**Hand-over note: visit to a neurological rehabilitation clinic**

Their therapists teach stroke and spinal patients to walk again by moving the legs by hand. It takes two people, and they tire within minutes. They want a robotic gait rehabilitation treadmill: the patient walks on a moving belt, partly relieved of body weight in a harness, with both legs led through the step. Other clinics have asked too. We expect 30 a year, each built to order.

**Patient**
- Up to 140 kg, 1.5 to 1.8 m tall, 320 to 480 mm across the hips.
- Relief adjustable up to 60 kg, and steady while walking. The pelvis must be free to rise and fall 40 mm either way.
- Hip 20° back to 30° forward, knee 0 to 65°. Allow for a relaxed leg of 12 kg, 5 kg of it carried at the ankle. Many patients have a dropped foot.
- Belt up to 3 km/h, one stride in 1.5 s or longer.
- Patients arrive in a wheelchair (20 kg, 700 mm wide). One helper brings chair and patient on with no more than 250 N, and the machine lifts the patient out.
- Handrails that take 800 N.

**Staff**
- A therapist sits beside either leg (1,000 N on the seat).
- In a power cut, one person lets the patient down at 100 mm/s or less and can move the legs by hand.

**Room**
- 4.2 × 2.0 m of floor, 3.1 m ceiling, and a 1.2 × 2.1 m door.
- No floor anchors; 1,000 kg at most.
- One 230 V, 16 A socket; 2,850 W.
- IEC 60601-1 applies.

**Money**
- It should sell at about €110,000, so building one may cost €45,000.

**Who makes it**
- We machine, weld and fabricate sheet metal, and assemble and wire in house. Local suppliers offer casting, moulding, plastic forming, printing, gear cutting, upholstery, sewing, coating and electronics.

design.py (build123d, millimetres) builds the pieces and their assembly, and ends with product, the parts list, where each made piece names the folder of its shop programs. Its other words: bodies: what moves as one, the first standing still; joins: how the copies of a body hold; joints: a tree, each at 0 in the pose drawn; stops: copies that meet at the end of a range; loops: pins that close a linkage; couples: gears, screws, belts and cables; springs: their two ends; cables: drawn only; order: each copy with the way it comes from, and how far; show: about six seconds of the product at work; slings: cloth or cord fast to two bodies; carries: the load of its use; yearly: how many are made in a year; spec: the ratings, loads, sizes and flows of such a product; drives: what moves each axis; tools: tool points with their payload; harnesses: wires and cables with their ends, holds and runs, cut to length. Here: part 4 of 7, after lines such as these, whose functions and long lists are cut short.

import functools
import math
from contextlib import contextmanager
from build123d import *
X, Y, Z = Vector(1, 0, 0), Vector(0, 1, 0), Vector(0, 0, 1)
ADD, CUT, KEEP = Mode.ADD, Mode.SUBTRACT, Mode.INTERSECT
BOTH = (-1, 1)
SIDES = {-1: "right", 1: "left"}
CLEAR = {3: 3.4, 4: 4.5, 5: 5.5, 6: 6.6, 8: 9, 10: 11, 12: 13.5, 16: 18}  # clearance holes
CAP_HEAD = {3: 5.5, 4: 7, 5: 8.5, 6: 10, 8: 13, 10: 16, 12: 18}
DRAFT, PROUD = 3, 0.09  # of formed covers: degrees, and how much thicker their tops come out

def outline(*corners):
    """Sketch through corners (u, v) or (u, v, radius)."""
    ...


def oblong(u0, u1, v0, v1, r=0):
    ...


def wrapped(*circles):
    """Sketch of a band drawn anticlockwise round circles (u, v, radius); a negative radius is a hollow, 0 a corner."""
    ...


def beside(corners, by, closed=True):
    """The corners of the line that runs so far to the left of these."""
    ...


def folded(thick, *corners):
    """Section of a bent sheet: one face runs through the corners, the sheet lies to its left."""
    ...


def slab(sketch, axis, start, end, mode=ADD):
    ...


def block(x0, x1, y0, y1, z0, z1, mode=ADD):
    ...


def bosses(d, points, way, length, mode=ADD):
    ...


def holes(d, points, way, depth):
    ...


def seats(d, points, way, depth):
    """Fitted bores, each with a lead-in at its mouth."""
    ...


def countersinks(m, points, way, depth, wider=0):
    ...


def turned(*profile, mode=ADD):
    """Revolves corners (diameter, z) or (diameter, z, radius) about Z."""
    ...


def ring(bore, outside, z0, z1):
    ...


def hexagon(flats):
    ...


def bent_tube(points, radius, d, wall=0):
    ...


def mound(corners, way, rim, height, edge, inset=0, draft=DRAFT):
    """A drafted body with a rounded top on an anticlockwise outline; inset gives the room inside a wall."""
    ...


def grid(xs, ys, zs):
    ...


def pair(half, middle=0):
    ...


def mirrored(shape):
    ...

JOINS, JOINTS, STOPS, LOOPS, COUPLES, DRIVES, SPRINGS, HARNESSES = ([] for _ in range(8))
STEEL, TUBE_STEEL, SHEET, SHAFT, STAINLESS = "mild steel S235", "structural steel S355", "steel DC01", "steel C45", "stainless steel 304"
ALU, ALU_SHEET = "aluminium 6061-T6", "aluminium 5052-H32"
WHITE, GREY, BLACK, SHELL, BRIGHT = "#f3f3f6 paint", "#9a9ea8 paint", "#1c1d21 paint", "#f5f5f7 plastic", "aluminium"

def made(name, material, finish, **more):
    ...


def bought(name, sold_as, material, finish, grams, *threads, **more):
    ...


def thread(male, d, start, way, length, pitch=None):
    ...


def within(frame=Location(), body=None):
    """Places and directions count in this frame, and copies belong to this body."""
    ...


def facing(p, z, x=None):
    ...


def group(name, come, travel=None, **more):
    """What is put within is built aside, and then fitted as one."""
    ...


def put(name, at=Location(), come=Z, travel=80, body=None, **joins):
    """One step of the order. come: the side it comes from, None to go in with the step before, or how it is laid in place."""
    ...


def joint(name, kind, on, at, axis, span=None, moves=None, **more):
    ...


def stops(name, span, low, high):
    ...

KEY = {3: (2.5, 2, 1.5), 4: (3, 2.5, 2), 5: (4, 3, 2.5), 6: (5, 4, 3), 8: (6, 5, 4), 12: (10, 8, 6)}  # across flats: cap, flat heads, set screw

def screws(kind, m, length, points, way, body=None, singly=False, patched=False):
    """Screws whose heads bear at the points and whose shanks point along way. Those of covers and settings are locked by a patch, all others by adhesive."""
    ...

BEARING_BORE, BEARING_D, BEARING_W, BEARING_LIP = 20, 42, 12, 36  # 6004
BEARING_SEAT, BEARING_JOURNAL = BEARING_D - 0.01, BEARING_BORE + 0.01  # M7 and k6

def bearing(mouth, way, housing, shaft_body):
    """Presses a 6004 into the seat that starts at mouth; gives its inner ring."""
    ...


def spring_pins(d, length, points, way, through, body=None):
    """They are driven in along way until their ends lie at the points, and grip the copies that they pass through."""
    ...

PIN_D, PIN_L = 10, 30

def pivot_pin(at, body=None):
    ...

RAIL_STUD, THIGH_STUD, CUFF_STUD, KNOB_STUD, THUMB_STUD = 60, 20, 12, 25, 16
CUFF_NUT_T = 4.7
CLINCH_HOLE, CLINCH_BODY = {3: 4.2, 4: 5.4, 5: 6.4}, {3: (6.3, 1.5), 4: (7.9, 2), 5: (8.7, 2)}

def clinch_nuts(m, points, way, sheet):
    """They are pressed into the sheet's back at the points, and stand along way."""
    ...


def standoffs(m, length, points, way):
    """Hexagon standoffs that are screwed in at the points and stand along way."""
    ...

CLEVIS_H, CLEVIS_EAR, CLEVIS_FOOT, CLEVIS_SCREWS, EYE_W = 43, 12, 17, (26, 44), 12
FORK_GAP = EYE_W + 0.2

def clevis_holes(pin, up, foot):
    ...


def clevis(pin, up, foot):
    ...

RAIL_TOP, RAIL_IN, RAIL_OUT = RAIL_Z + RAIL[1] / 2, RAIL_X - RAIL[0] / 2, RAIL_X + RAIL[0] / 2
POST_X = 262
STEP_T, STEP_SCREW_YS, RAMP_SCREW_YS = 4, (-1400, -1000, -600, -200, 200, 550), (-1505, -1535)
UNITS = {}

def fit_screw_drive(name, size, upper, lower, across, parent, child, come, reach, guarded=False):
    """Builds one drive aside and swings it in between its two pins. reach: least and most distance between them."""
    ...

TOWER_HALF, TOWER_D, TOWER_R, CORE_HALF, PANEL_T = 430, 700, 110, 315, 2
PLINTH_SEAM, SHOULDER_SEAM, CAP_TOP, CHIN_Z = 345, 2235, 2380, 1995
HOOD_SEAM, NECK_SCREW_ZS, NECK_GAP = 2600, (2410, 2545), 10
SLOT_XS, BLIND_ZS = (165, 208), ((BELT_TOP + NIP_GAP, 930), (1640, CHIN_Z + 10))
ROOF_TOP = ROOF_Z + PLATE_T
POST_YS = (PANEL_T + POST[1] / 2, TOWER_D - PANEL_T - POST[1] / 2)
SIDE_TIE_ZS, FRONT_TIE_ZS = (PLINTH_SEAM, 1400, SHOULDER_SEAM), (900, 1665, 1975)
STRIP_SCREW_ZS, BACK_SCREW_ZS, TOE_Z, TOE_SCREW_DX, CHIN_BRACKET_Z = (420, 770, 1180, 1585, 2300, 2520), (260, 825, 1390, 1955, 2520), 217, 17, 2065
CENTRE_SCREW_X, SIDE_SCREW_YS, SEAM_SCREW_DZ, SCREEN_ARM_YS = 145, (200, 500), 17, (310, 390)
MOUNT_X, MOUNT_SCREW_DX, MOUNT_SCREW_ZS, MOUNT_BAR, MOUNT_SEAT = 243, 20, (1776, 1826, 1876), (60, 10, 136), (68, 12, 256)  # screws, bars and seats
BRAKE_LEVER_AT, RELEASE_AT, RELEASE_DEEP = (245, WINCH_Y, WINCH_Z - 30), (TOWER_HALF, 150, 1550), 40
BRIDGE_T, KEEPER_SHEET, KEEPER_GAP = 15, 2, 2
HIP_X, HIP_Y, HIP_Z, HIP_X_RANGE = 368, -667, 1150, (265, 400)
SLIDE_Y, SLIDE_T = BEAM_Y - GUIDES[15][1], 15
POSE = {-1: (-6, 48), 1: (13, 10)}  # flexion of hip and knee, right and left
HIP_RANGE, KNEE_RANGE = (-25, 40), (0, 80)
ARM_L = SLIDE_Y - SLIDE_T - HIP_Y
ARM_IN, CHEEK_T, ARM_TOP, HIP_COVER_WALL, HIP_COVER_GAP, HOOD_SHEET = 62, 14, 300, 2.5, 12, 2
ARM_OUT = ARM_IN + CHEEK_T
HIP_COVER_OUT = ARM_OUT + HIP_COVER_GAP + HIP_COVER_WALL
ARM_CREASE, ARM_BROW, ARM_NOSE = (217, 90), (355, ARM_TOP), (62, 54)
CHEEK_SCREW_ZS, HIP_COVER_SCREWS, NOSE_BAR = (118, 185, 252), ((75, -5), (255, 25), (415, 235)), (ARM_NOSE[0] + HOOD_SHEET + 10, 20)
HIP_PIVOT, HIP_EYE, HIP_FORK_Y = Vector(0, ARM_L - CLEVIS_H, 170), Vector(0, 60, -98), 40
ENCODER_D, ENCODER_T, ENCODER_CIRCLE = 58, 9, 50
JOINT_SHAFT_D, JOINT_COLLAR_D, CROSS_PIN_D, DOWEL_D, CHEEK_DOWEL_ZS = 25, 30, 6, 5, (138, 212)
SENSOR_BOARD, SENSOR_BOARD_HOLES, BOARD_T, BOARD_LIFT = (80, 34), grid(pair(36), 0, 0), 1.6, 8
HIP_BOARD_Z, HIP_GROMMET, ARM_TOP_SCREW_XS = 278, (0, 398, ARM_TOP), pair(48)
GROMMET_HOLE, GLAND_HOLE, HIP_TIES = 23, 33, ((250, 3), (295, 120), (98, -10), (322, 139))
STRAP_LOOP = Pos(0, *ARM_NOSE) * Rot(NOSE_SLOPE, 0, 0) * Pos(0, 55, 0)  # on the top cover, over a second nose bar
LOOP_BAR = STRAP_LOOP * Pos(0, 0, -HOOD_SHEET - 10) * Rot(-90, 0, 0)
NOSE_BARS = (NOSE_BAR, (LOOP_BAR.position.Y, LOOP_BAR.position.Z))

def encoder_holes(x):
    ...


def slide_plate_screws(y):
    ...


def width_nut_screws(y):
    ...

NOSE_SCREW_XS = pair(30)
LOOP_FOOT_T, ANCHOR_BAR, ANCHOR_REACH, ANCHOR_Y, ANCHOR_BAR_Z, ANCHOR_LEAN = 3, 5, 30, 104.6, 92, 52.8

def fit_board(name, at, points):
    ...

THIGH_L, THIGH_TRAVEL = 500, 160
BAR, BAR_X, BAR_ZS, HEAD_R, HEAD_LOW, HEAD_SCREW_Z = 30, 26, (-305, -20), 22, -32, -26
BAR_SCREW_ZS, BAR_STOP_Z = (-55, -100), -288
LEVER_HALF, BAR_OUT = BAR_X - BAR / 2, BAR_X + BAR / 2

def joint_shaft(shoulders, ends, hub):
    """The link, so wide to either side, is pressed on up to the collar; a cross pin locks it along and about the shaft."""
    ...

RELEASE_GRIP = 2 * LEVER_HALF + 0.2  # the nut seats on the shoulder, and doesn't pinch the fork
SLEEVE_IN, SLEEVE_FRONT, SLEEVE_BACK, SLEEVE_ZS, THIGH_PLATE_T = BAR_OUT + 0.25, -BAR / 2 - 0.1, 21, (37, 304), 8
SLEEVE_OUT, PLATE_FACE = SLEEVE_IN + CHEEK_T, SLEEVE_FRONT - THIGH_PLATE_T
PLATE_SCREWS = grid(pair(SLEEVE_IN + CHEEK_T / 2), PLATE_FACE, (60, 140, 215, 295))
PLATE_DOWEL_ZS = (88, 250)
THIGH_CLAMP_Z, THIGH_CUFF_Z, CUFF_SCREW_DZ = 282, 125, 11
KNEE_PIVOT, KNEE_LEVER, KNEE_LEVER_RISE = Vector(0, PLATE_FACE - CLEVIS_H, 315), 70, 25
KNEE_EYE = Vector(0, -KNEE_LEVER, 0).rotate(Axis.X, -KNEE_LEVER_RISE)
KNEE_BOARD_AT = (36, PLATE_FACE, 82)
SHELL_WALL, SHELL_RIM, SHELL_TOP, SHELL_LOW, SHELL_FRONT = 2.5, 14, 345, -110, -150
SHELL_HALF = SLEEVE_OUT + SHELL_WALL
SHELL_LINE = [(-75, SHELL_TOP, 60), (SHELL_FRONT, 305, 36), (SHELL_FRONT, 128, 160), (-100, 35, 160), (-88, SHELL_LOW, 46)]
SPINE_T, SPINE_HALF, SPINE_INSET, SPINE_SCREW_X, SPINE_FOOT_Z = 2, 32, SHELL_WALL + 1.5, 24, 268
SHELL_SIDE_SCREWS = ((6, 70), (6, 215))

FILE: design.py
def on_shell(edge, share, inset, x=0):
    """A point on a straight of the shell's line, so far inside it, and the way out there."""
    a, b = (Vector(x, *corner[:2]) for corner in SHELL_LINE[edge:edge + 2])
    out = (b - a).normalized().cross(X)
    return a + (b - a) * share - out * inset, out


SHELL_SCREWS = ((0, 0.47), (1, 0.55), (3, 0.5))
THIGH_GROMMET = on_shell(*SHELL_SCREWS[0], SPINE_INSET)


@made("Left thigh cheek", ALU, BRIGHT)
def make_left_thigh_cheek():
    top = SLEEVE_ZS[1] + 20
    with BuildPart() as p:
        slab(wrapped((0, 0, 31), (SLEEVE_BACK + 12, 32, -12), (SLEEVE_BACK - 8, top - 8, 8), (SLEEVE_FRONT + 8, top - 8, 8), (SLEEVE_FRONT - 7, 33, -7)), X, SLEEVE_IN, SLEEVE_OUT)
        block(SLEEVE_IN - 8, SLEEVE_IN, -SLEEVE_FRONT, SLEEVE_BACK, *SLEEVE_ZS)
        holes(BEARING_LIP, [(SLEEVE_IN, 0, 0)], X, CHEEK_T)
        seats(BEARING_SEAT, [(SLEEVE_IN, 0, 0)], X, BEARING_W)
        holes(3, encoder_holes(SLEEVE_IN) + [(SLEEVE_IN, *at) for at in SHELL_SIDE_SCREWS], X, CHEEK_T)
        holes(8, [(SLEEVE_IN, 0, THIGH_CLAMP_Z)], X, CHEEK_T)
        holes(5, [(x, SLEEVE_FRONT, z) for x, _, z in PLATE_SCREWS if x > 0], Y, 16)
        holes(DOWEL_D, grid(SLEEVE_IN + CHEEK_T / 2, SLEEVE_FRONT, PLATE_DOWEL_ZS), Y, 10)
        holes(5, grid(SLEEVE_IN + CHEEK_T / 2, SLEEVE_BACK, pair(CUFF_SCREW_DZ, THIGH_CUFF_Z)), -Y, 12)
    return p.part


@made("Right thigh cheek", ALU, BRIGHT)
def make_right_thigh_cheek():
    return mirrored(make_left_thigh_cheek())


@made("Thigh plate", ALU, BRIGHT)
def make_thigh_plate():
    stop, r = THIGH_L + BAR_STOP_Z, CAP_HEAD[6] / 2
    with BuildPart() as p:
        slab(oblong(*pair(SLEEVE_OUT - 0.1), *SLEEVE_ZS, 3), Y, PLATE_FACE, SLEEVE_FRONT)
        slab(oblong(*pair(r + 1, -BAR_X), stop - THIGH_TRAVEL - r, stop + r, r + 0.5), Y, PLATE_FACE, SLEEVE_FRONT, CUT)
        countersinks(5, PLATE_SCREWS, Y, THIGH_PLATE_T)
        holes(DOWEL_D, grid(pair(SLEEVE_IN + CHEEK_T / 2), PLATE_FACE, PLATE_DOWEL_ZS), Y, THIGH_PLATE_T)
        holes(6, clevis_holes(KNEE_PIVOT, -Y, -Z), Y, THIGH_PLATE_T)
        holes(4, grid(pair(SPINE_SCREW_X), PLATE_FACE, SPINE_FOOT_Z), Y, THIGH_PLATE_T)
        holes(3, [Vector(KNEE_BOARD_AT) + Z * x for x, _, _ in SENSOR_BOARD_HOLES], Y, THIGH_PLATE_T)
        holes(3, [(0, PLATE_FACE + THIGH_PLATE_T / 2, SLEEVE_ZS[0])], Z, 9)
    return p.part


@bought("Knee buffer", "rubber buffer 8 x 8, M3 stud", "rubber NR", "black rubber", 2, thread(True, 3, (0, 0, 0), Z, 6))
def make_knee_buffer():
    with BuildPart() as p:
        turned((0, -8), (8, -8, 1), (8, 0), (3, 0), (3, 6), (0, 6))
    return p.part


@made("Knee shaft", "stainless steel 303", "stainless steel")
def make_knee_shaft():
    return joint_shaft((-SLEEVE_IN, SLEEVE_IN - ENCODER_T), pair(SLEEVE_IN + BEARING_W), SHANK_HALF)


@made("Shell spine", ALU_SHEET, "#e4e4e6 paint")
def make_shell_spine():
    line = beside([(0, SHELL_TOP), *SHELL_LINE, (-26, SHELL_LOW)], SPINE_INSET, closed=False)
    with BuildPart() as p:
        slab(folded(SPINE_T, (PLATE_FACE, SPINE_FOOT_Z - 9), (PLATE_FACE, line[0][1], 5), *line[1:]), X, *pair(SPINE_HALF))
        slab(oblong(*pair(PIN_L / 2 + 1), 250, KNEE_PIVOT.Z + CLEVIS_EAR + 2, 1.5), Y, PLATE_FACE - 5, PLATE_FACE + 1, CUT)
        slab(oblong(*pair(PIN_L / 2 + 5), KNEE_PIVOT.Z - 16, KNEE_PIVOT.Z + CLEVIS_EAR + 2, 3), Y, PLATE_FACE - 5, PLATE_FACE + 1, CUT)
        holes(CLEAR[4], grid(pair(SPINE_SCREW_X), PLATE_FACE, SPINE_FOOT_Z), -Y, SPINE_T)
        holes(8, grid(pair(SPINE_SCREW_X), SHELL_FRONT, SPINE_FOOT_Z), Y, 8)  # for the driver
        holes(GROMMET_HOLE, [THIGH_GROMMET[0]], -THIGH_GROMMET[1], SPINE_T)
        for place in SHELL_SCREWS:
            for x in pair(SPINE_SCREW_X):
                at, out = on_shell(*place, 0, x)
                holes(CLINCH_HOLE[3], [at], -out, 8)
    return p.part


def thigh_shell_body(inset):
    return mound([(70, SHELL_LOW, 30), (70, SHELL_TOP, 30), *SHELL_LINE], X, SHELL_RIM - 10, SHELL_HALF - SHELL_RIM + 10, 22, inset)


# what the router trims off the formed shell: room for the hip, and for the shank
SHELL_TRIMS = ([(-27, SHELL_TOP + 15), (-27, 305, 30), (SLEEVE_BACK + 15, 225)], [(SLEEVE_BACK + 15, -35), (-23, -84, 12), (-23, SHELL_LOW - 15)])


@made("Left thigh shell", "ABS", SHELL)
def make_left_thigh_shell():
    with BuildPart() as p:
        add(thigh_shell_body(0))
        add(thigh_shell_body(SHELL_WALL), mode=CUT)
        block(SHELL_RIM, 2 * SHELL_HALF, 2 * SHELL_FRONT, SLEEVE_BACK - 1, 2 * SHELL_LOW, 2 * SHELL_TOP, KEEP)
        for line, z in zip(SHELL_TRIMS, (SHELL_TOP + 15, SHELL_LOW - 15)):
            slab(outline(*line, (SLEEVE_BACK + 15, z)), X, 0, 2 * SHELL_HALF, CUT)
        holes(CLEAR[3], [(SLEEVE_IN, *at) for at in SHELL_SIDE_SCREWS], X, 30)
        for place in SHELL_SCREWS:
            at, out = on_shell(*place, 0, SPINE_SCREW_X)
            holes(CLEAR[3], [at], -out, 8)
    return p.part


@made("Right thigh shell", "ABS", SHELL)
def make_right_thigh_shell():
    return mirrored(make_left_thigh_shell())


BUMPER_X, BUMPER_AT = 28, (3, 0.3)


@bought("Shell bumper", "self-adhesive bumper 14 x 2.5", "rubber", "black rubber", 0.4)
def make_shell_bumper():
    with BuildPart() as p:
        turned((0, 0), (14, 0), (14, 2.5, 2), (0, 2.5))
    return p.part


# ---------------------------------------------------------------- shank, cuffs and foot lifter (origin on the knee axis)
SHANK_HALF, SHANK_DEEP, SHANK_END, SHANK_BAR, SHANK_TRAVEL, LID_T = 15, 19, -188, 20, 100, 3
KNEE_FORK_ROOT = -27  # the rod end's neck clears it at full flexion
SHANK_BAR_X = SHANK_HALF - SHANK_BAR / 2 - 0.1
CALF_CUFF_Z, ANKLE_CUFF_Z, SHANK_BAR_TOP, SHANK_STOP_Z, SHANK_KNOB_Z = -122, -310, -132, -150, -178
LID_SCREWS = grid(SHANK_HALF, pair(14.5), (-45, -90, -165))
BOW_HALF, BOW_ROOT, BOW_FRONT, BOW_TOP, BOW_SCREWS = 12.5, -SHANK_DEEP - 12, -140, 8, grid(pair(6.5), -SHANK_DEEP, -128)
COMB_T, COMB_SCREW_ZS, COMB_PITCH, COMB_ROW_ZS, COMB_SLOT = 5, (-4, -22), 18, (-13, 92), (10, 17)
COMB_TRACK, COMB_TRACK_W, COMB_TRACK_Z, UPPER_COMB_X, UPPER_COMB_SCREW_DX = (57, 207), 10, 6, 133, 30
LEG_INBOARD = 178  # from the orthosis to the middle of the patient's leg
CUFF_ROD_D, CUFF_ROD_OFFSET, CUFF_BLOCK_T, CUFF_BLOCK_HALF, CUFF_ROD_LEG, CUFF_BOSS = 16, 28, 23, 17, 135, 20
ROD_KEY, ROD_KEY_DEEP, ROD_KEY_YS, CUFF_NUT_Y = 4, 2.5, (-130, -36), 10  # a keyway along each rod keeps it from turning and from sliding out
CUFF_BLOCK_END = CUFF_ROD_OFFSET + CUFF_BLOCK_HALF
CUFF_RADII, CUFF_H, BAND_T, BAND_GAP, CUFF_WALL = {"Thigh": 76, "Calf": 60, "Ankle": 50}, 56, 3, 2, 5
TAB_T, TAB_W, TAB_ARC = 2, 50, 130
BAND_HOLE = 5.5
LIFTER_XS = (LEG_INBOARD - 2.5 * COMB_PITCH, LEG_INBOARD + 2.5 * COMB_PITCH)
LIFTER_SPRING_L, SLING_LOW, SLING_W = 100, -440, 25


@made("Shank", ALU, BRIGHT)
def make_shank():
    with BuildPart() as p:
        slab(wrapped((0, 0, SHANK_DEEP), (KNEE_EYE.Y, KNEE_EYE.Z, 12), (-SHANK_DEEP - 12, -22, -12), (3 - SHANK_DEEP, SHANK_END + 3, 3), (SHANK_DEEP - 3, SHANK_END + 3, 3)), X, *pair(SHANK_HALF))
        block(*pair(FORK_GAP / 2), -90, KNEE_FORK_ROOT, -30, 60, CUT)
        slab(oblong(*pair(SHANK_BAR / 2 + 0.1), SHANK_END - 20, -24, 6), X, SHANK_HALF - SHANK_BAR - 0.2, SHANK_HALF, CUT)
        holes(JOINT_SHAFT_D, [(-SHANK_HALF, 0, 0)], X, 2 * SHANK_HALF)
        holes(PIN_D, [KNEE_EYE - X * SHANK_HALF], X, 2 * SHANK_HALF)
        holes(4, LID_SCREWS, -X, 11)
        holes(CROSS_PIN_D, [(0, 0, 30)], -Z, 60)
        holes(8, [(SHANK_BAR_X, -SHANK_DEEP, SHANK_KNOB_Z)], Y, 10)
        holes(4, [Vector(at) + X * SHANK_BAR_X for at in BOW_SCREWS], Y, 10)
        holes(5, grid(SHANK_BAR_X, SHANK_DEEP, pair(CUFF_SCREW_DZ, CALF_CUFF_Z)), -Y, 10)
    return p.part


@made("Shank lid", STAINLESS, "stainless steel")
def make_shank_lid():
    r = CAP_HEAD[4] / 2
    with BuildPart() as p:
        slab(oblong(*pair(SHANK_DEEP), SHANK_END, -32, 3), X, SHANK_HALF, SHANK_HALF + LID_T)
        slab(oblong(*pair(r + 0.5), SHANK_STOP_Z - r, SHANK_STOP_Z + SHANK_TRAVEL + r, r), X, 0, 2 * SHANK_HALF, CUT)
        holes(CLEAR[4], LID_SCREWS, X, LID_T)
    return p.part


TICK_PITCH, TICK_DEEP = 10, 0.3  # the length is read at the shank's end
SHANK_TICKS = [(SHANK_END - k * TICK_PITCH, 4 if k % 5 else 6) for k in range(SHANK_TRAVEL // TICK_PITCH + 1)]  # place and length


@made("Shank bar", ALU, BRIGHT)
def make_shank_bar():
    with BuildPart() as p:
        block(*pair(SHANK_BAR / 2), *pair(SHANK_BAR / 2), ANKLE_CUFF_Z - CUFF_BLOCK_HALF, SHANK_BAR_TOP)
        holes(4, [(SHANK_BAR / 2, 0, SHANK_STOP_Z)], -X, 12)
        holes(5, grid(0, -SHANK_BAR / 2, pair(CUFF_SCREW_DZ, ANKLE_CUFF_Z)), Y, SHANK_BAR)
        for z, length in SHANK_TICKS:
            slab(outline((-SHANK_BAR / 2, z - TICK_DEEP), (TICK_DEEP - SHANK_BAR / 2, z), (-SHANK_BAR / 2, z + TICK_DEEP)), X, SHANK_BAR / 2 - length, SHANK_BAR / 2, CUT)
    return p.part


@made("Cuff block", ALU, BRIGHT)
def make_cuff_block():
    with BuildPart() as p:
        slab(oblong(-12, CUFF_BLOCK_END, *pair(CUFF_BLOCK_HALF), 3), Y, *pair(CUFF_BLOCK_T / 2))
        holes(CLEAR[5], grid(0, -CUFF_BLOCK_T, pair(CUFF_SCREW_DZ)), Y, 2 * CUFF_BLOCK_T)
        seats(CUFF_ROD_D + 0.1, [(CUFF_ROD_OFFSET, CUFF_BLOCK_T / 2, 0)], -Y, CUFF_BLOCK_T)
        holes(6, [(CUFF_ROD_OFFSET, 0, 0)], X, 20)
        holes(6, [(CUFF_ROD_OFFSET, 0, -CUFF_BLOCK_HALF)], Z, 2 * CUFF_BLOCK_HALF)
    return p.part


def cuff_rod_line(across):
    return [(0, -CUFF_ROD_LEG, 0), (0, 0, 0), (across, 0, 0)]


CUFF_RODS, CUFF_ROD_BEND = {"Short": 160, "Long": 270}, 32  # cold-drawn bar


def cuff_rod(size):
    with BuildPart() as p:
        bent_tube(cuff_rod_line(CUFF_RODS[size]), CUFF_ROD_BEND, CUFF_ROD_D)
        for s in BOTH:  # one above and one below, so that it serves either leg
            slab(wrapped(*[(0, y, ROD_KEY / 2) for y in ROD_KEY_YS]), Z, *pair(ROD_KEY_DEEP, s * CUFF_ROD_D / 2), CUT)
    return p.part


@made("Short cuff rod", SHAFT, "nickel")
def make_short_cuff_rod():
    return cuff_rod("Short")


@made("Long cuff rod", SHAFT, "nickel")
def make_long_cuff_rod():
    return cuff_rod("Long")


KEY_SCREW_L = 12


@bought("Key screw", f"set screw with dog point ISO 4028 M6 x {KEY_SCREW_L}, 45H, thread lock", "steel", "blackened steel", 1.7, thread(True, 6, (0, 0, 0), -Z, KEY_SCREW_L - 3.25))
def make_key_screw():
    with BuildPart() as p:
        turned((0, -KEY_SCREW_L), (ROD_KEY - 0.06, -KEY_SCREW_L), (ROD_KEY - 0.06, 3.25 - KEY_SCREW_L), (6, 3.25 - KEY_SCREW_L), (6, 0), (0, 0))
        slab(hexagon(KEY[6][2]), Z, -3, 0, CUT)
    return p.part


def cuff_rod_y(size):
    return CUFF_RADII[size] + BAND_T + CUFF_WALL + CUFF_ROD_D / 2 + 2


def cuff_shell(size):
    """Open toward the front; the rod runs through the boss behind."""
    inner, rod = CUFF_RADII[size] + BAND_T, cuff_rod_y(size)
    with BuildPart() as p:
        bosses(2 * (inner + CUFF_WALL), [(0, 0, -CUFF_H / 2)], Z, CUFF_H)
        slab(oblong(inner - 8, rod + CUFF_BOSS, -14, 14, 5), X, -24, 24)
        holes(2 * inner, [(0, 0, -CUFF_H)], Z, 2 * CUFF_H)
        slab(oblong(-15, 200, *pair(CUFF_H / 2 - 1), 14), X, -200, 200, KEEP)
        holes(CUFF_ROD_D + 0.5, [(-30, rod, 0)], X, 60)
        holes(CLEAR[5], [(0, rod, 0)], Y, CUFF_BOSS)
        block(-4.15, 4.15, rod + CUFF_NUT_Y - 0.3, rod + CUFF_NUT_Y + CUFF_NUT_T, -4.8, 20, CUT)  # the knob's nut drops in here, and bears on the wall behind it
        for s in BOTH:
            countersinks(4, [(s * (inner + CUFF_WALL), 0, 0)], X * -s, CUFF_WALL + 1, BAND_HOLE - CLEAR[4])
    return p.part


def hoop(inner, thick, width, gap):
    """Open by so many degrees at +y."""
    with BuildPart() as p:
        revolve(Rot(0, 0, gap / 2) * (Plane.YZ * oblong(inner, inner + thick, *pair(width / 2))), Axis.Z, 360 - gap)
    return p.part


def cuff_band(size):
    with BuildPart() as p:
        add(hoop(CUFF_RADII[size], BAND_T, CUFF_H + 4, BAND_GAP))
        holes(BAND_HOLE, [(-100, 0, 0)], X, 200)
    return p.part


@bought("Band nut", "sleeve nut M4, barrel 5 x 5, thin flat head 10", "brass", "nickel", 1, thread(False, 4, (0, 0, -5), Z, 6))
def make_band_nut():
    with BuildPart() as p:
        turned((4, -5), (5, -5), (5, 0), (10, 0), (9, 1), (4, 1))
    return p.part


def cuff_tab(size):
    return hoop(CUFF_RADII[size] + BAND_T, TAB_T, TAB_W, 360 - TAB_ARC)


@made("Thigh cuff", "PA12", "black plastic")
def make_thigh_cuff():
    return cuff_shell("Thigh")


@made("Calf cuff", "PA12", "black plastic")
def make_calf_cuff():
    return cuff_shell("Calf")


@made("Ankle cuff", "PA12", "black plastic")
def make_ankle_cuff():
    return cuff_shell("Ankle")


WEBBING = "#17181b fabric"


@made("Thigh band", "fabric", WEBBING)
def make_thigh_band():
    return cuff_band("Thigh")


@made("Calf band", "fabric", WEBBING)
def make_calf_band():
    return cuff_band("Calf")


@made("Ankle band", "fabric", WEBBING)
def make_ankle_band():
    return cuff_band("Ankle")


@made("Thigh tab", "fabric", WEBBING)
def make_thigh_tab():
    return cuff_tab("Thigh")


@made("Calf tab", "fabric", WEBBING)
def make_calf_tab():
    return cuff_tab("Calf")


@made("Ankle tab", "fabric", WEBBING)
def make_ankle_tab():
    return cuff_tab("Ankle")


@made("Lifter bow", ALU, BRIGHT)
def make_lifter_bow():
    with BuildPart() as p:
        slab(outline((-SHANK_DEEP, SHANK_END), (-SHANK_DEEP, -122), (BOW_ROOT, -122, 2), (BOW_ROOT, -140, 6), (BOW_FRONT + 14, -140, 72), (BOW_FRONT + 14, BOW_TOP, 3),
                     (BOW_FRONT, BOW_TOP, 3), (BOW_FRONT, -156, 86), (BOW_ROOT, -156, 6), (BOW_ROOT, SHANK_END, 2)), X, *pair(BOW_HALF))
        holes(CLEAR[4], BOW_SCREWS, -Y, 12)
        holes(CLEAR[8], [(0, -SHANK_DEEP, SHANK_KNOB_Z)], -Y, 12)
        holes(5, grid(0, BOW_FRONT, COMB_SCREW_ZS), Y, 14)
    return p.part


def comb_slots(z, xs):
    for x in xs:
        slab(oblong(*pair(COMB_SLOT[0] / 2, x), *pair(COMB_SLOT[1] / 2, z), 4.5), Y, -COMB_T, COMB_T, CUT)


@made("Lifter comb", "aluminium 7075-T6", BRIGHT)
def make_lifter_comb():
    """A row of slots for the springs, and a track for the upper comb; it reaches along +x from the bow."""
    low, top, tip = COMB_ROW_ZS[0] - 17, COMB_TRACK_Z + 12, LIFTER_XS[1] + 14
    with BuildPart() as p:
        slab(outline((-BOW_HALF, low, 4), (tip, low, 12), (tip, top, 16), (-BOW_HALF, top, 10)), Y, *pair(COMB_T / 2))
        comb_slots(COMB_ROW_ZS[0], [LIFTER_XS[1] - k * COMB_PITCH for k in range(12)])
        slab(oblong(*COMB_TRACK, *pair(COMB_TRACK_W / 2, COMB_TRACK_Z), 4.5), Y, -COMB_T, COMB_T, CUT)
        holes(CLEAR[5], grid(0, -COMB_T, COMB_SCREW_ZS), Y, 2 * COMB_T)
    return p.part


@made("Upper comb", "aluminium 7075-T6", BRIGHT)
def make_upper_comb():
    (a, b), (c, d) = pair(10, COMB_TRACK_Z + 1), pair(14, COMB_ROW_ZS[1])
    half = [(42, a, 4), (42, b, 4), (17, b, 5), (17, c, 5), (86, c, 12), (86, d, 12)]
    with BuildPart() as p:
        slab(outline(*half, *[(-x, z, r) for x, z, r in half[::-1]]), Y, *pair(COMB_T / 2))
        comb_slots(COMB_ROW_ZS[1], [k * COMB_PITCH for k in range(-4, 5)])
        countersinks(5, grid(pair(UPPER_COMB_SCREW_DX), -COMB_T / 2, COMB_TRACK_Z), Y, COMB_T)
    return p.part


@made("Comb nut bar", STAINLESS, "stainless steel")
def make_comb_nut_bar():
    with BuildPart() as p:
        slab(oblong(*pair(UPPER_COMB_SCREW_DX + 9), *pair(9, COMB_TRACK_Z), 4), Y, *pair(COMB_T / 2))
        holes(5, grid(pair(UPPER_COMB_SCREW_DX), -COMB_T / 2, COMB_TRACK_Z), Y, COMB_T)
    return p.part


SHACKLE_PIN, SHACKLE_GAP, SHACKLE_EAR, SHACKLE_DROP, SLING_BAR = 4, COMB_T, 5, 18, 4
HEEL_REACH, HEEL_RISE, INSTEP_RISE, SLING_TAIL = 190, 50, 100, 170
LIFTER = "drawbar spring 14 x 100, 1 N/mm, solid at 45 mm, 600 N, with narrow forged shackle M4 and welded triangle for 25 webbing"


@bought("Lifter spring", LIFTER, "stainless steel", "stainless steel", 45, thread(False, SHACKLE_PIN, (0, SHACKLE_GAP / 2, SHACKLE_DROP), Y, SHACKLE_EAR))
def make_lifter_spring():
    """Its screw draws the shackle shut on the comb; the spring swings in the bow, which lies at the origin."""
    path = Plane.YZ * wrapped((0, 24 - LIFTER_SPRING_L, 4), *[(y, 4 - LIFTER_SPRING_L, 4) for y in pair(SLING_W / 2)]).outer_wire()
    leg = (SHACKLE_GAP + SHACKLE_EAR) / 2
    with BuildPart() as p:
        sweep(Face(Wire.make_circle(SLING_BAR / 2, Plane(path @ 0, z_dir=path % 0))), path)
        bosses(3, [(0, -16, 5.6 - LIFTER_SPRING_L)], Y, 32)
        turned((0, 0), (3, 0), (3, -10), (14, -10, 1), (14, 25 - LIFTER_SPRING_L, 1), (0, 25 - LIFTER_SPRING_L))  # coils
        bent_tube([(0, -leg, SHACKLE_DROP), (0, -leg, 0), (0, leg, 0), (0, leg, SHACKLE_DROP)], leg - 2, 3.5)
        bosses(14, grid(0, (-leg - SHACKLE_EAR / 2, SHACKLE_GAP / 2), SHACKLE_DROP), Y, SHACKLE_EAR)
        holes(SHACKLE_PIN, [(0, 0, SHACKLE_DROP)], Y, 2 * leg)
        holes(SHACKLE_PIN + 0.2, [(0, 0, SHACKLE_DROP)], -Y, 2 * leg)
    return p.part


LIFTER_HOOK_Z = COMB_ROW_ZS[0] - COMB_SLOT[1] / 2 + SHACKLE_PIN / 2
LIFTER_SPRING_Z = LIFTER_HOOK_Z - SHACKLE_DROP
SLING_HALF = (LIFTER_XS[1] - LIFTER_XS[0] - SLING_BAR) / 2


def folded_back(face, top, r, out, tail):
    """Corners of a strap that is folded over a bar and lies back on itself; the sheet lies outside them."""
    return [(face, top + r, r), (face + 2 * r * out, top + r, r), (face + 2 * r * out, top - 2 * r - 2, 6), (face + 0.05 * out, top - 35, 8), (face + 0.05 * out, top - tail)]


@made("Forefoot sling", "fabric", WEBBING)
def make_forefoot_sling():
    r, eye = SLING_BAR / 2, LIFTER_SPRING_Z - LIFTER_SPRING_L
    with BuildPart() as p:
        slab(folded(2, *folded_back(-SLING_HALF, eye, r, -1, SLING_TAIL)[::-1], (-SLING_HALF, SLING_LOW, 35), (SLING_HALF, SLING_LOW, 35), *folded_back(SLING_HALF, eye, r, 1, SLING_TAIL)), Y, *pair(SLING_W / 2))
    return p.part


@made("Heel strap", "fabric", WEBBING)
def make_heel_strap():
    """It runs round the shoe, and keeps the sling from slipping off the toe."""
    face = SLING_HALF + 2
    with BuildPart() as p:
        slab(folded(2, (face, -SLING_W / 2), (face, HEEL_REACH, 40), (-face, HEEL_REACH, 40), (-face, -SLING_W / 2)), Z, *pair(SLING_W / 2))
    return p.part


@made("Instep strap", "fabric", WEBBING)
def make_instep_strap():
    face, low = SLING_HALF - 2, HEEL_RISE - SLING_W / 2
    with BuildPart() as p:
        slab(folded(2, (face, low), (face, INSTEP_RISE, 35), (-face, INSTEP_RISE, 35), (-face, low)), Y, *pair(SLING_W / 2))
    return p.part


def strap_adjuster(width, length):
    """It grips a strap and its tail, which pass along z."""
    with BuildPart() as p:
        slab(oblong(*pair(width / 2 + 4), *pair(length / 2), 4), Y, -5, 5)
        block(*pair(width / 2), *pair(2.025), *pair(length / 2), CUT)
        for z in pair(length / 5):
            slab(oblong(*pair(width / 2 - 2), *pair(length / 9, z), 2), Y, -5, 5, CUT)
    return p.part


@bought("Sling clip", "cam clip for 25 webbing, 1 kN", "acetal (POM)", "#303238 plastic", 7)
def make_sling_clip():
    return strap_adjuster(SLING_W, 27)


def fit_cuff(size, block_at, rod_side, inboard, screw_way=-Y):
    """Block on the link, rod through the block, cuff on the rod."""
    x, y, z = block_at
    put("Cuff block", Pos(block_at) * Rot(0, 90 - 90 * rod_side, 0), -screw_way, 30)
    screws("Cap", 5, 30, grid(x, y - screw_way.Y * CUFF_BLOCK_T / 2, pair(CUFF_SCREW_DZ, z)), screw_way)
    rod_x, rod_y = x + rod_side * CUFF_ROD_OFFSET, cuff_rod_y(size)
    with group(f"{SIDES[-inboard]} {size.lower()} cuff", Y, 150):
        put("Short cuff rod" if size == "Thigh" else "Long cuff rod", Pos(rod_x, rod_y, z) * Rot(0, 90 - 90 * inboard, 0))
        with within(Pos(inboard * LEG_INBOARD, 0, z)):
            with group(f"{SIDES[-inboard]} {size.lower()} cuff and band", X * inboard, 120):
                shell = put(f"{size} cuff")
                band = put(f"{size} band", Rot(0, 0, 180), glue=shell)
                for s in BOTH:
                    put("Band nut", facing((s * CUFF_RADII[size], 0, 0), X * -s), X * -s, 10)
                    screws("Countersunk", 4, 8, [(s * (CUFF_RADII[size] + BAND_T + CUFF_WALL), 0, 0)], X * -s, patched=True)
                put(f"{size} tab", come=-Y, travel=20, sew=band)  # sewn to one end of the band; it closes on the other by hook and loop
            put("Nut M5", facing((0, rod_y + CUFF_NUT_Y, 0), Y, Z), Z, 25)
            put("Cuff star knob", facing((0, rod_y + CUFF_ROD_D / 2 + THUMB_STUD, 0), Y), Y, 25)
    put("Key screw", (rod_x, y, z + CUFF_ROD_D / 2 - ROD_KEY_DEEP + 0.2 + KEY_SCREW_L), travel=15)
    out, handle = (-Z, Y) if rod_side == inboard else (X * rod_side, Z)
    put("Cuff clamping lever", facing(Vector(rod_x, y, z) + out * (CUFF_ROD_D / 2 + CUFF_STUD), out, handle), out, 15)


def fit_encoder(seat, way, shaft, child):
    at = Pos(seat) * Rot(0, 0, 90 - 90 * way.X)
    encoder = put("Joint encoder", at, way, 20)
    put("Joint encoder ring", at, None, body=child, glue=shaft)
    screws("Cap", 3, 10, encoder_holes(seat[0] + way.X * (ENCODER_T - 4)), -way)
    return encoder


def reach_over(pivot, eye, angles):
    lengths = [(eye.rotate(Axis.X, a) - pivot).length for a in angles]
    return min(lengths) - 0.5, max(lengths) + 0.5


def leg_frames(s):
    """Hip arm, upper thigh, lower thigh and shank."""
    arm = Pos(s * HIP_X, HIP_Y, HIP_Z)
    thigh = arm * Rot(-POSE[s][0], 0, 0)
    knee = thigh * Pos(0, 0, -THIGH_L)
    return arm, thigh, knee, knee * Rot(POSE[s][1], 0, 0)


def fit_hip(s):
    side, angle, cheeks = SIDES[s], POSE[s][0], {}
    arm, hip = f"{side} hip width", f"{side} hip"
    with within(leg_frames(s)[0], arm):
        with group(f"{side} hip arm", -Y, 60):
            with within(Rot(-angle, 0, 0), hip):
                lever = put("Hip lever")
                for t, place in ((-s, "Inner"), (s, "Outer")):
                    put(f"{place} thigh bar", Pos(t * BAR_X, 0, 0) * Rot(0, 0, 90 - 90 * s), X * t)
                screws("Cap", 6, 50, grid(s * (14 - BAR_OUT), 0, BAR_SCREW_ZS), X * s)
                heads = put("Thigh head", grid(pair(BAR_X), 0, 0))
                screws("Countersunk", 4, 16, grid(pair(BAR_X), -HEAD_R, HEAD_SCREW_Z), Y)
                shaft = put("Hip shaft", facing((0, 0, 0), X * s, Z), X * -s, 150, press=(lever, *heads))
                spring_pins(CROSS_PIN_D, 40, [(0, 2 - HEAD_R, 0)], Y, (lever, shaft))
            put("Hip nose bar", [Pos(0, *NOSE_BAR), LOOP_BAR], Y)
            for t, hand in SIDES.items():
                with group(f"{side} hip, {hand} cheek", X * t, 40):
                    cheeks[t] = put(f"{hand.title()} hip cheek")
                    JOINS.append([bearing((t * ARM_IN, 0, 0), X * t, cheeks[t], hip), shaft, "press"])
                    for k in (0, 1, 3) if t == s else (1, 2):
                        POSTS[f"{hip} {t} {k}"] = standoffs(4, 25, [(t * ARM_IN, *HIP_TIES[k])], X * -t)[0]
                screws("Cap", 6, 25, [(t * ARM_OUT, *at) for at in NOSE_BARS], X * -t)
                standoffs(4, HIP_COVER_GAP, [(t * ARM_OUT, *at) for at in HIP_COVER_SCREWS], X * t)
            slide = put("Slide plate", (0, ARM_L, 0), Y)
            for t in BOTH:
                spring_pins(DOWEL_D, 24, grid(t * (ARM_IN + CHEEK_T / 2), ARM_L + SLIDE_T - 1, CHEEK_DOWEL_ZS), -Y, (slide, cheeks[t]))
            screws("Cap", 6, 20, grid(pair(ARM_IN + CHEEK_T / 2), ARM_L + SLIDE_T - 6.5, CHEEK_SCREW_ZS), -Y)
            encoder = fit_encoder((s * ARM_OUT, 0, 0), X * s, shaft, hip)
        screws("Cap", 4, 20, slide_plate_screws(ARM_L), Y)
        screws("Cap", 4, 16, width_nut_screws(ARM_L + 4.5), Y)
        clevis(HIP_PIVOT, -Y, Z)
        board = fit_board("Sensor board", facing((0, ARM_L, HIP_BOARD_Z), -Y, X), SENSOR_BOARD_HOLES)
        eye = HIP_EYE.rotate(Axis.X, -angle)
        fit_screw_drive(hip, "Long", HIP_PIVOT, eye, -X, arm, hip, -Z, reach_over(HIP_PIVOT, HIP_EYE, [-a for a in HIP_RANGE]), guarded=True)
        pivot_pin(HIP_PIVOT)
        for name, out, seat in (("Release pin", X * s, LEVER_HALF), ("Lock nut M8", X * -s, RELEASE_GRIP - LEVER_HALF)):
            put(name, facing(eye + out * seat, out), out, 40, hip)
        joint(hip, "hinge", arm, (0, 0, 0), -X, [a - angle for a in HIP_RANGE])
        DRIVES.append({"joint": hip, "by": UNITS[hip]["by"], "rated": 55, "peak": 170, "speed": 139})  # each the least over its range; upright it gives 74 N m
        UNITS[hip].update(angle=encoder, board=board)

def fit_knee(s):
    side, angle, cheeks = SIDES[s], POSE[s][1], {}
    hip, thigh, knee, shank = (f"{side} {name}" for name in ("hip", "thigh length", "knee", "shank length"))
    with within(leg_frames(s)[2], thigh):
        with group(f"{side} lower leg", -Z, 130):
            with within(Rot(angle, 0, 0), knee):
                link = put("Shank")
                shaft = put("Knee shaft", facing((0, 0, 0), X, Y), -X, 90, press=link)
                spring_pins(CROSS_PIN_D, 40, [(0, 0, SHANK_DEEP)], -Z, (link, shaft))
                bar = put("Shank bar", (SHANK_BAR_X, 0, 0), X, body=shank)
                lid = put("Shank lid", come=X)
                screws("Button", 4, 10, [Vector(at) + X * LID_T for at in LID_SCREWS], -X)
                peg = screws("Cap", 4, 8, [(SHANK_BAR_X + SHANK_BAR / 2, 0, SHANK_STOP_Z)], -X, shank)[0]
            for t, hand in SIDES.items():
                with group(f"{side} knee, {hand} cheek", X * t, 40):
                    cheeks[t] = put(f"{hand.title()} thigh cheek")
                    JOINS.append([bearing((t * SLEEVE_IN, 0, 0), X * t, cheeks[t], knee), shaft, "press"])
                    if t > 0:
                        encoder = fit_encoder((SLEEVE_IN, 0, 0), -X, shaft, knee)
            with group(f"{side} thigh plate", -Y, 20):
                plate = put("Thigh plate")
                put("Knee buffer", (0, PLATE_FACE + THIGH_PLATE_T / 2, SLEEVE_ZS[0]), -Z, 10)
            for t in BOTH:
                spring_pins(DOWEL_D, 16, grid(t * (SLEEVE_IN + CHEEK_T / 2), PLATE_FACE, PLATE_DOWEL_ZS), Y, (plate, cheeks[t]))
            screws("Countersunk", 5, 20, PLATE_SCREWS, Y)
            clevis(KNEE_PIVOT, -Y, -Z)
        limit = screws("Cap", 6, 10, [(-BAR_X, -BAR / 2, THIGH_L + BAR_STOP_Z)], Y, hip)[0]
        board = fit_board("Sensor board", facing(KNEE_BOARD_AT, -Y, Z), SENSOR_BOARD_HOLES)
        eye = KNEE_EYE.rotate(Axis.X, angle)
        fit_screw_drive(knee, "Short", KNEE_PIVOT, eye, X, thigh, knee, -Y, reach_over(KNEE_PIVOT, KNEE_EYE, KNEE_RANGE))
        pivot_pin(KNEE_PIVOT)
        pivot_pin(eye, knee)
        with group(f"{side} spine", [-Y * 3, Z * 4, -Y * 130]):
            spine = put("Shell spine")
            for place in SHELL_SCREWS:
                at, out = on_shell(*place, SPINE_INSET + SPINE_T)
                clinch_nuts(3, [at + X * x for x in pair(SPINE_SCREW_X)], -out, spine)
        screws("Button", 4, 8, grid(pair(SPINE_SCREW_X), PLATE_FACE - SPINE_T, SPINE_FOOT_Z), Y, singly=True)
        grommet = put("Thigh grommet", facing(*THIGH_GROMMET), THIGH_GROMMET[1], 20, snap=spine)
        with within(Rot(angle, 0, 0), knee):
            put("Lifter bow", (SHANK_BAR_X, 0, 0), X * s)
            screws("Cap", 4, 20, [(x + SHANK_BAR_X, BOW_ROOT, z) for x, _, z in BOW_SCREWS], Y)
            knob = put("Shank star knob", facing((SHANK_BAR_X, -SHANK_BAR / 2 - KNOB_STUD, SHANK_KNOB_Z), -Y), -Y, 30)
            joint(shank, "slide", knee, (SHANK_BAR_X, 0, SHANK_END), Z, [0, SHANK_TRAVEL], holds_by=[knob, bar])
            stops(shank, (0, SHANK_TRAVEL), [peg, lid], [peg, lid])
        joint(thigh, "slide", hip, (0, 0, THIGH_CLAMP_Z), Z, [0, THIGH_TRAVEL], holds_by=[f"{name}-{(s + 3) // 2}" for name in ("Thigh clamping lever", "Outer thigh bar")])
        stops(thigh, (0, THIGH_TRAVEL), [limit, plate], [limit, plate])
        joint(knee, "hinge", thigh, (0, 0, 0), X, [a - angle for a in KNEE_RANGE])
        DRIVES.append({"joint": knee, "by": UNITS[knee]["by"], "rated": 35, "peak": 100, "speed": 270})  # from 5 to 45 degrees of flexion; the arm shortens to 24 N m at 80
        UNITS[knee].update(angle=encoder, board=board, grommet=grommet)


def fit_leg_covers(s):
    side = SIDES[s]
    arm, _, knee, shank = leg_frames(s)
    with within(arm, f"{side} hip width"):
        for t, hand in SIDES.items():
            cover = put(f"{hand.title()} hip cover", come=X * t, travel=40)
            if t != s:
                put("Hip pad", facing((t * HIP_COVER_OUT, 0, 0), X * t), X * t, 20, glue=cover)
            screws("Button", 4, 8, [(t * (HIP_COVER_OUT + PROUD), *at) for at in HIP_COVER_SCREWS], X * -t)
    with within(knee, f"{side} thigh length"):
        for t, hand in SIDES.items():
            shell = put(f"{hand.title()} thigh shell", come=X * t, travel=50)
            if t != s:
                lean = math.tan(math.radians(DRAFT))
                at, out = on_shell(*BUMPER_AT, (BUMPER_X - SHELL_RIM + 10) * lean, t * BUMPER_X)
                put("Shell bumper", facing(at, out + X * t * lean), out, 10, glue=shell)
            screws("Button", 3, 8, [(t * (SHELL_HALF + PROUD), *at) for at in SHELL_SIDE_SCREWS], X * -t)
            for place in SHELL_SCREWS:
                at, out = on_shell(*place, 0.8, t * SPINE_SCREW_X)
                screws("Button", 3, 8, [at], -out)
        put("Thigh clamping lever", facing((s * (BAR_OUT + THIGH_STUD), 0, THIGH_CLAMP_Z), X * s, (Y - Z).normalized()), X * s, 30)
        fit_cuff("Thigh", (-s * (SLEEVE_IN + CHEEK_T / 2), SLEEVE_BACK + CUFF_BLOCK_T / 2, THIGH_CUFF_Z), -s, -s)
    with within(shank, f"{side} shank length"):
        fit_cuff("Ankle", (SHANK_BAR_X, -(SHANK_BAR + CUFF_BLOCK_T) / 2, ANKLE_CUFF_Z), s, -s, Y)
    with within(shank, f"{side} knee"):
        fit_cuff("Calf", (SHANK_BAR_X, SHANK_DEEP + CUFF_BLOCK_T / 2, CALF_CUFF_Z), s, -s)
        with within(Pos(SHANK_BAR_X, BOW_FRONT - COMB_T / 2, 0)):
            comb = put("Lifter comb", Rot(0, 0, 90 + 90 * s), -Y)
            screws("Button", 5, 12, grid(0, -COMB_T / 2, COMB_SCREW_ZS), Y)
            put("Upper comb", (-s * UPPER_COMB_X, -COMB_T, 0), -Y, 20)
            put("Comb nut bar", (-s * UPPER_COMB_X, COMB_T, 0), Y, 20)
            screws("Countersunk", 5, 16, grid(pair(UPPER_COMB_SCREW_DX, -s * UPPER_COMB_X), -1.5 * COMB_T, COMB_TRACK_Z), Y, patched=True)
            xs = [-s * x for x in LIFTER_XS]
            put("Lifter spring", grid(xs, 0, LIFTER_SPRING_Z), -Z, 30, clamp=comb)
            screws("Button", SHACKLE_PIN, 16, grid(xs, -SHACKLE_GAP / 2 - SHACKLE_EAR, LIFTER_HOOK_Z), Y)
            with within(Pos(-s * LEG_INBOARD, 0, 0)):
                clips = put("Sling clip", [Pos(x, 0, LIFTER_SPRING_Z - LIFTER_SPRING_L - 60) * Rot(0, 0, 90) for x in pair(SLING_HALF + 0.025)], -Y)
                sling = put("Forefoot sling", come="threaded", clamp=tuple(clips))
                put("Heel strap", (0, 0, SLING_LOW + HEEL_RISE), -Z, 70, sew=sling)
                put("Instep strap", (0, 0, SLING_LOW), -Y, 40, sew=sling)


def fit_hip_top(s):
    with within(leg_frames(s)[0], f"{SIDES[s]} hip width"):
        cover = put("Hip top cover", come=Z, travel=60)
        screws("Button", 4, 8, grid(ARM_TOP_SCREW_XS, ARM_L + SLIDE_T / 2, ARM_TOP), -Z)
        screws("Button", 4, 8, grid(NOSE_SCREW_XS, ARM_NOSE[0], NOSE_BAR[1]), Y)
        put("Strap anchor", travel=20)
        with within(STRAP_LOOP):
            screws("Button", 4, 12, grid(NOSE_SCREW_XS, 0, LOOP_FOOT_T), -Z)
        put("Strap loop", Pos(0, ANCHOR_Y, ANCHOR_BAR_Z) * Rot(0, -s * ANCHOR_LEAN, 0), -Y, 20)
        screws("Button", 6, 10, [(0, ANCHOR_Y - ANCHOR_BAR / 2 - 0.5, ANCHOR_BAR_Z)], Y)
        UNITS[f"{SIDES[s]} hip"]["grommet"] = put("Hip grommet", HIP_GROMMET, Z, 20, snap=cover)


# ---------------------------------------------------------------- tower panels and hood
SEAM, HOOD_WALL, HOOD_TOP, HOOD_NOSE, HOOD_NOSE_HALF = 0.5, 3, HOOD_SEAM + 150, -800, 200
CHIN_FLAT, CHIN_BEND, CHIN_SCREW_REACH, CHIN_DRAFT = ROOF_TOP - BRIDGE_T - HOOD_WALL, -580, 60, 2.5
CHIN_SLOPE = (-Y).rotate(Axis.X, -31.5)
CHIN_KNEE = Vector(0, 0, CHIN_Z) + CHIN_SLOPE * 360  # from here it rises more steeply
CHIN_OUT = X.cross(CHIN_SLOPE)
CHIN_SCREW = Vector(0, 0, CHIN_Z) + CHIN_SLOPE * CHIN_SCREW_REACH
CHIN_SCREW_X = POST_X - 20
STOP_AT, SWITCH_AT, INLET_AT, INLET_HOLE = (160, 1110), (245, 280), (430, 270), (34, 26)
COUPLERS_AT, INLET_SCREW_X = ((260, 1330), (440, 1330)), 23
LOOM_X, LOOM_AT = 160, Vector(0, 0, CHIN_Z) + CHIN_SLOPE * 40
PANEL_HOLE = 22.3  # for 22 mm controls, IEC 60947-5-1
TOE_T, SHOULDER_LAP = 12, 2.9
INLET_PLATE, INLET_PLATE_T = (340, 535, 200, 305), 1
# The service door lays the whole electrical panel open. Screen arm, stop button and sockets stay on the fixed sheet, so the machine runs with it open.
DOOR_YS, DOOR_ZS, DOOR_NOTCH, DOOR_GAP, DOOR_LAP = (125, 564), (390, 1298), (200, 1040), 1.5, 12
DOOR_SCREWS = [(DOOR_YS[0] + 11, 545), (DOOR_YS[0] + 11, 860), (DOOR_NOTCH[0] + 11, 1160)]
HINGE_L, HINGE_OPEN, HINGE_LEAF, HINGE_PIN, HINGE_ROLL = 900, 40, 1.2, 3.2, 20
HINGE_KNUCKLE = HINGE_PIN + 2 * HINGE_LEAF
HINGE_AT = Vector(PANEL_T - TOWER_HALF - HINGE_PIN / 2, DOOR_YS[1] + HINGE_KNUCKLE / 2 + 0.7, (sum(DOOR_ZS) - HINGE_L) / 2)
DOOR_EARTH = {"Control side panel": (530, 1360), "Service door": (510, 1265)}


def side_skin(z0, z1, screw_zs):
    """The right side's sheet, rolled round both corners."""
    edge = -CORE_HALF - SEAM
    slab(folded(PANEL_T, (edge, TOWER_D), (-TOWER_HALF, TOWER_D, TOWER_R), (-TOWER_HALF, 0, TOWER_R), (edge, 0)), Z, z0, z1)
    holes(CLEAR[5] + 0.5, grid(-TOWER_HALF, SIDE_SCREW_YS, screw_zs), X, PANEL_T)


SIDE_PANEL_ZS = (PLINTH_SEAM + 1.5, SHOULDER_SEAM - SEAM)
SIDE_SCREW_ZS = (PLINTH_SEAM + SEAM_SCREW_DZ, SIDE_TIE_ZS[1] + SEAM_SCREW_DZ, SHOULDER_SEAM - SEAM_SCREW_DZ)


@made("Side panel", SHEET, WHITE)
def make_side_panel():
    with BuildPart() as p:
        side_skin(*SIDE_PANEL_ZS, SIDE_SCREW_ZS)
        holes(16.2, [(-TOWER_HALF, TOWER_D - RELEASE_AT[1], RELEASE_AT[2])], X, PANEL_T)
    return p.part


def door_edge(inset, rear=DOOR_YS[1]):
    """From the hinge's top round to its foot, past the stop button."""
    (front, _), (low, top), (y, z) = DOOR_YS, DOOR_ZS, DOOR_NOTCH
    return beside([(rear, top), (y, top, 25), (y, z, 20), (front, z, 25), (front, low, 25), (rear, low)], inset, closed=False)


def side_sheet(sketch, layer=0, mode=ADD):
    slab(sketch, X, layer * PANEL_T - TOWER_HALF, (layer + 1) * PANEL_T - TOWER_HALF, mode)


@made("Control side panel", SHEET, WHITE)
def make_control_side_panel():
    with BuildPart() as p:
        side_skin(*SIDE_PANEL_ZS, SIDE_SCREW_ZS)
        holes(PANEL_HOLE, [(-TOWER_HALF, *STOP_AT)], X, PANEL_T)
        holes(CLEAR[6] + 0.4, grid(-TOWER_HALF, SCREEN_ARM_YS, pair(SEAM_SCREW_DZ, SIDE_TIE_ZS[1])), X, PANEL_T)
        holes(16.2, [(-TOWER_HALF, *at) for at in COUPLERS_AT], X, PANEL_T)
        side_sheet(outline(*door_edge(-DOOR_GAP, 2 * HINGE_AT.Y - DOOR_YS[1])), mode=CUT)
    return p.part


@made("Service door", SHEET, WHITE)
def make_service_door():
    with BuildPart() as p:
        side_sheet(outline(*door_edge(0)))
        holes(CLEAR[5] + 0.5, [(-TOWER_HALF, *at) for at in DOOR_SCREWS], X, PANEL_T)
    return p.part


@made("Door frame", SHEET, WHITE)
def make_door_frame():
    """Spot-welded behind the opening; the door shuts on it."""
    rear = HINGE_AT.Y - HINGE_OPEN / 2 - 2
    with BuildPart() as p:
        side_sheet(outline(*door_edge(-DOOR_GAP - DOOR_LAP, rear), *door_edge(20, rear)[::-1]), 1)
        holes(CLINCH_HOLE[5], [(-TOWER_HALF, *at) for at in DOOR_SCREWS], X, 2 * PANEL_T)
    return p.part


def hinge_leaf(side):
    """The pin stands on the origin; the leaf reaches along y to that side."""
    r = HINGE_KNUCKLE / 2
    with BuildPart() as p:
        bosses(HINGE_KNUCKLE, [(0, 0, 0)], Z, HINGE_L)
        block(HINGE_PIN / 2, r, *sorted((0, side * HINGE_OPEN / 2)), 0, HINGE_L)
        with Locations(*grid(0, 0, [(k + 0.5) * HINGE_ROLL for k in range(side > 0, HINGE_L // HINGE_ROLL, 2)])):
            Box(2 * r + 0.4, 2 * r + 0.4, HINGE_ROLL + 0.1, mode=CUT)
        bosses(HINGE_PIN - 0.05 * (side > 0), [(0, 0, 0)], Z, HINGE_L, ADD if side > 0 else CUT)
    return p.part


HINGE = f"piano hinge {HINGE_OPEN} x {HINGE_LEAF}, {HINGE_L} long, plain steel, undrilled, for welding"


@bought("Panel hinge leaf", HINGE, SHEET, WHITE, 265)
def make_panel_hinge_leaf():
    return hinge_leaf(1)


@bought("Door hinge leaf", HINGE, SHEET, WHITE, 210)
def make_door_hinge_leaf():
    return hinge_leaf(-1)


@made("Plinth", SHEET, WHITE)
def make_plinth():
    with BuildPart() as p:
        side_skin(RAIL_TOP + STEP_T + SEAM, PLINTH_SEAM - 1.5, PLINTH_SEAM - SEAM_SCREW_DZ)
    return p.part


def inlet_hole():  # IEC 60320 C20
    slab(oblong(*pair(INLET_HOLE[0] / 2, INLET_AT[0]), *pair(INLET_HOLE[1] / 2, INLET_AT[1]), 2), X, *pair(PANEL_T, -TOWER_HALF), CUT)


@made("Inlet plate", STAINLESS, "stainless steel")
def make_inlet_plate():
    with BuildPart() as p:
        slab(oblong(*INLET_PLATE, 4), X, -TOWER_HALF - INLET_PLATE_T, -TOWER_HALF)
        inlet_hole()
        holes(CLEAR[3], grid(-TOWER_HALF, pair(INLET_SCREW_X, INLET_AT[0]), INLET_AT[1]), -X, INLET_PLATE_T)
    return p.part


@made("Inlet plinth", SHEET, WHITE)
def make_inlet_plinth():
    with BuildPart() as p:
        add(make_plinth())
        holes(PANEL_HOLE, [(-TOWER_HALF, *SWITCH_AT)], X, PANEL_T)
        inlet_hole()
        holes(CLINCH_HOLE[3], grid(-TOWER_HALF, pair(INLET_SCREW_X, INLET_AT[0]), INLET_AT[1]), X, PANEL_T)
    return p.part


def shoulder_body(inset):
    half, side = TOWER_D / 2 + SHOULDER_LAP, TOWER_HALF + SHOULDER_LAP
    plan = [(150, -half, TOWER_R), (side, -half, TOWER_R), (side, half, TOWER_R), (150, half, TOWER_R)]
    return mound(plan, Z, -10, CAP_TOP - SHOULDER_SEAM + 10, TOWER_R - 14, inset)


@made("Shoulder cap", "ABS", SHELL)
def make_shoulder_cap():
    with BuildPart() as p:
        add(shoulder_body(0))
        add(shoulder_body(HOOD_WALL), mode=CUT)
        block(CORE_HALF + SEAM, 2 * TOWER_HALF, -TOWER_D, TOWER_D, SEAM, 200, KEEP)
        holes(CLEAR[5] + 0.5, grid(TOWER_HALF + 3, [y - TOWER_D / 2 for y in SIDE_SCREW_YS], SEAM_SCREW_DZ), -X, 8)
    return p.part


@made("Neck panel", "ABS", SHELL)
def make_neck_panel():
    """It closes the core's side between shoulder cap and hood."""
    with BuildPart() as p:
        slab(oblong(PANEL_T + SEAM, TOWER_D - PANEL_T - SEAM, CAP_TOP - 60, HOOD_SEAM - SEAM, 2), X, *pair(HOOD_WALL / 2))
        holes(CLEAR[4] + 1, grid(-HOOD_WALL, POST_YS, NECK_SCREW_ZS), X, 2 * HOOD_WALL)
    return p.part


@bought("Neck spacer", f"round spacer M4 x {NECK_GAP}, outside 10, nylon", "PA6", "white plastic", 0.7)
def make_neck_spacer():
    with BuildPart() as p:
        ring(4.2, 10, 0, NECK_GAP)
    return p.part


@made("Front strip", SHEET, WHITE)
def make_front_strip():
    with BuildPart() as p:
        slab(oblong(*pair(CORE_HALF - 1.5 - POST_X), BLIND_ZS[0][0], HOOD_SEAM - SEAM, 1), Y, 0, PANEL_T)
        holes(CLEAR[5] + 0.5, grid(0, 0, STRIP_SCREW_ZS + pair(12, CHIN_BRACKET_Z)) + grid(pair(TOE_SCREW_DX), 0, TOE_Z), Y, PANEL_T)
        slab(oblong(-100, MOUNT_X - POST_X + MOUNT_SEAT[0] / 2 + 5, *pair(MOUNT_SEAT[2] / 2 + 5, MOUNT_SCREW_ZS[1]), 8), Y, 0, PANEL_T, CUT)
    return p.part
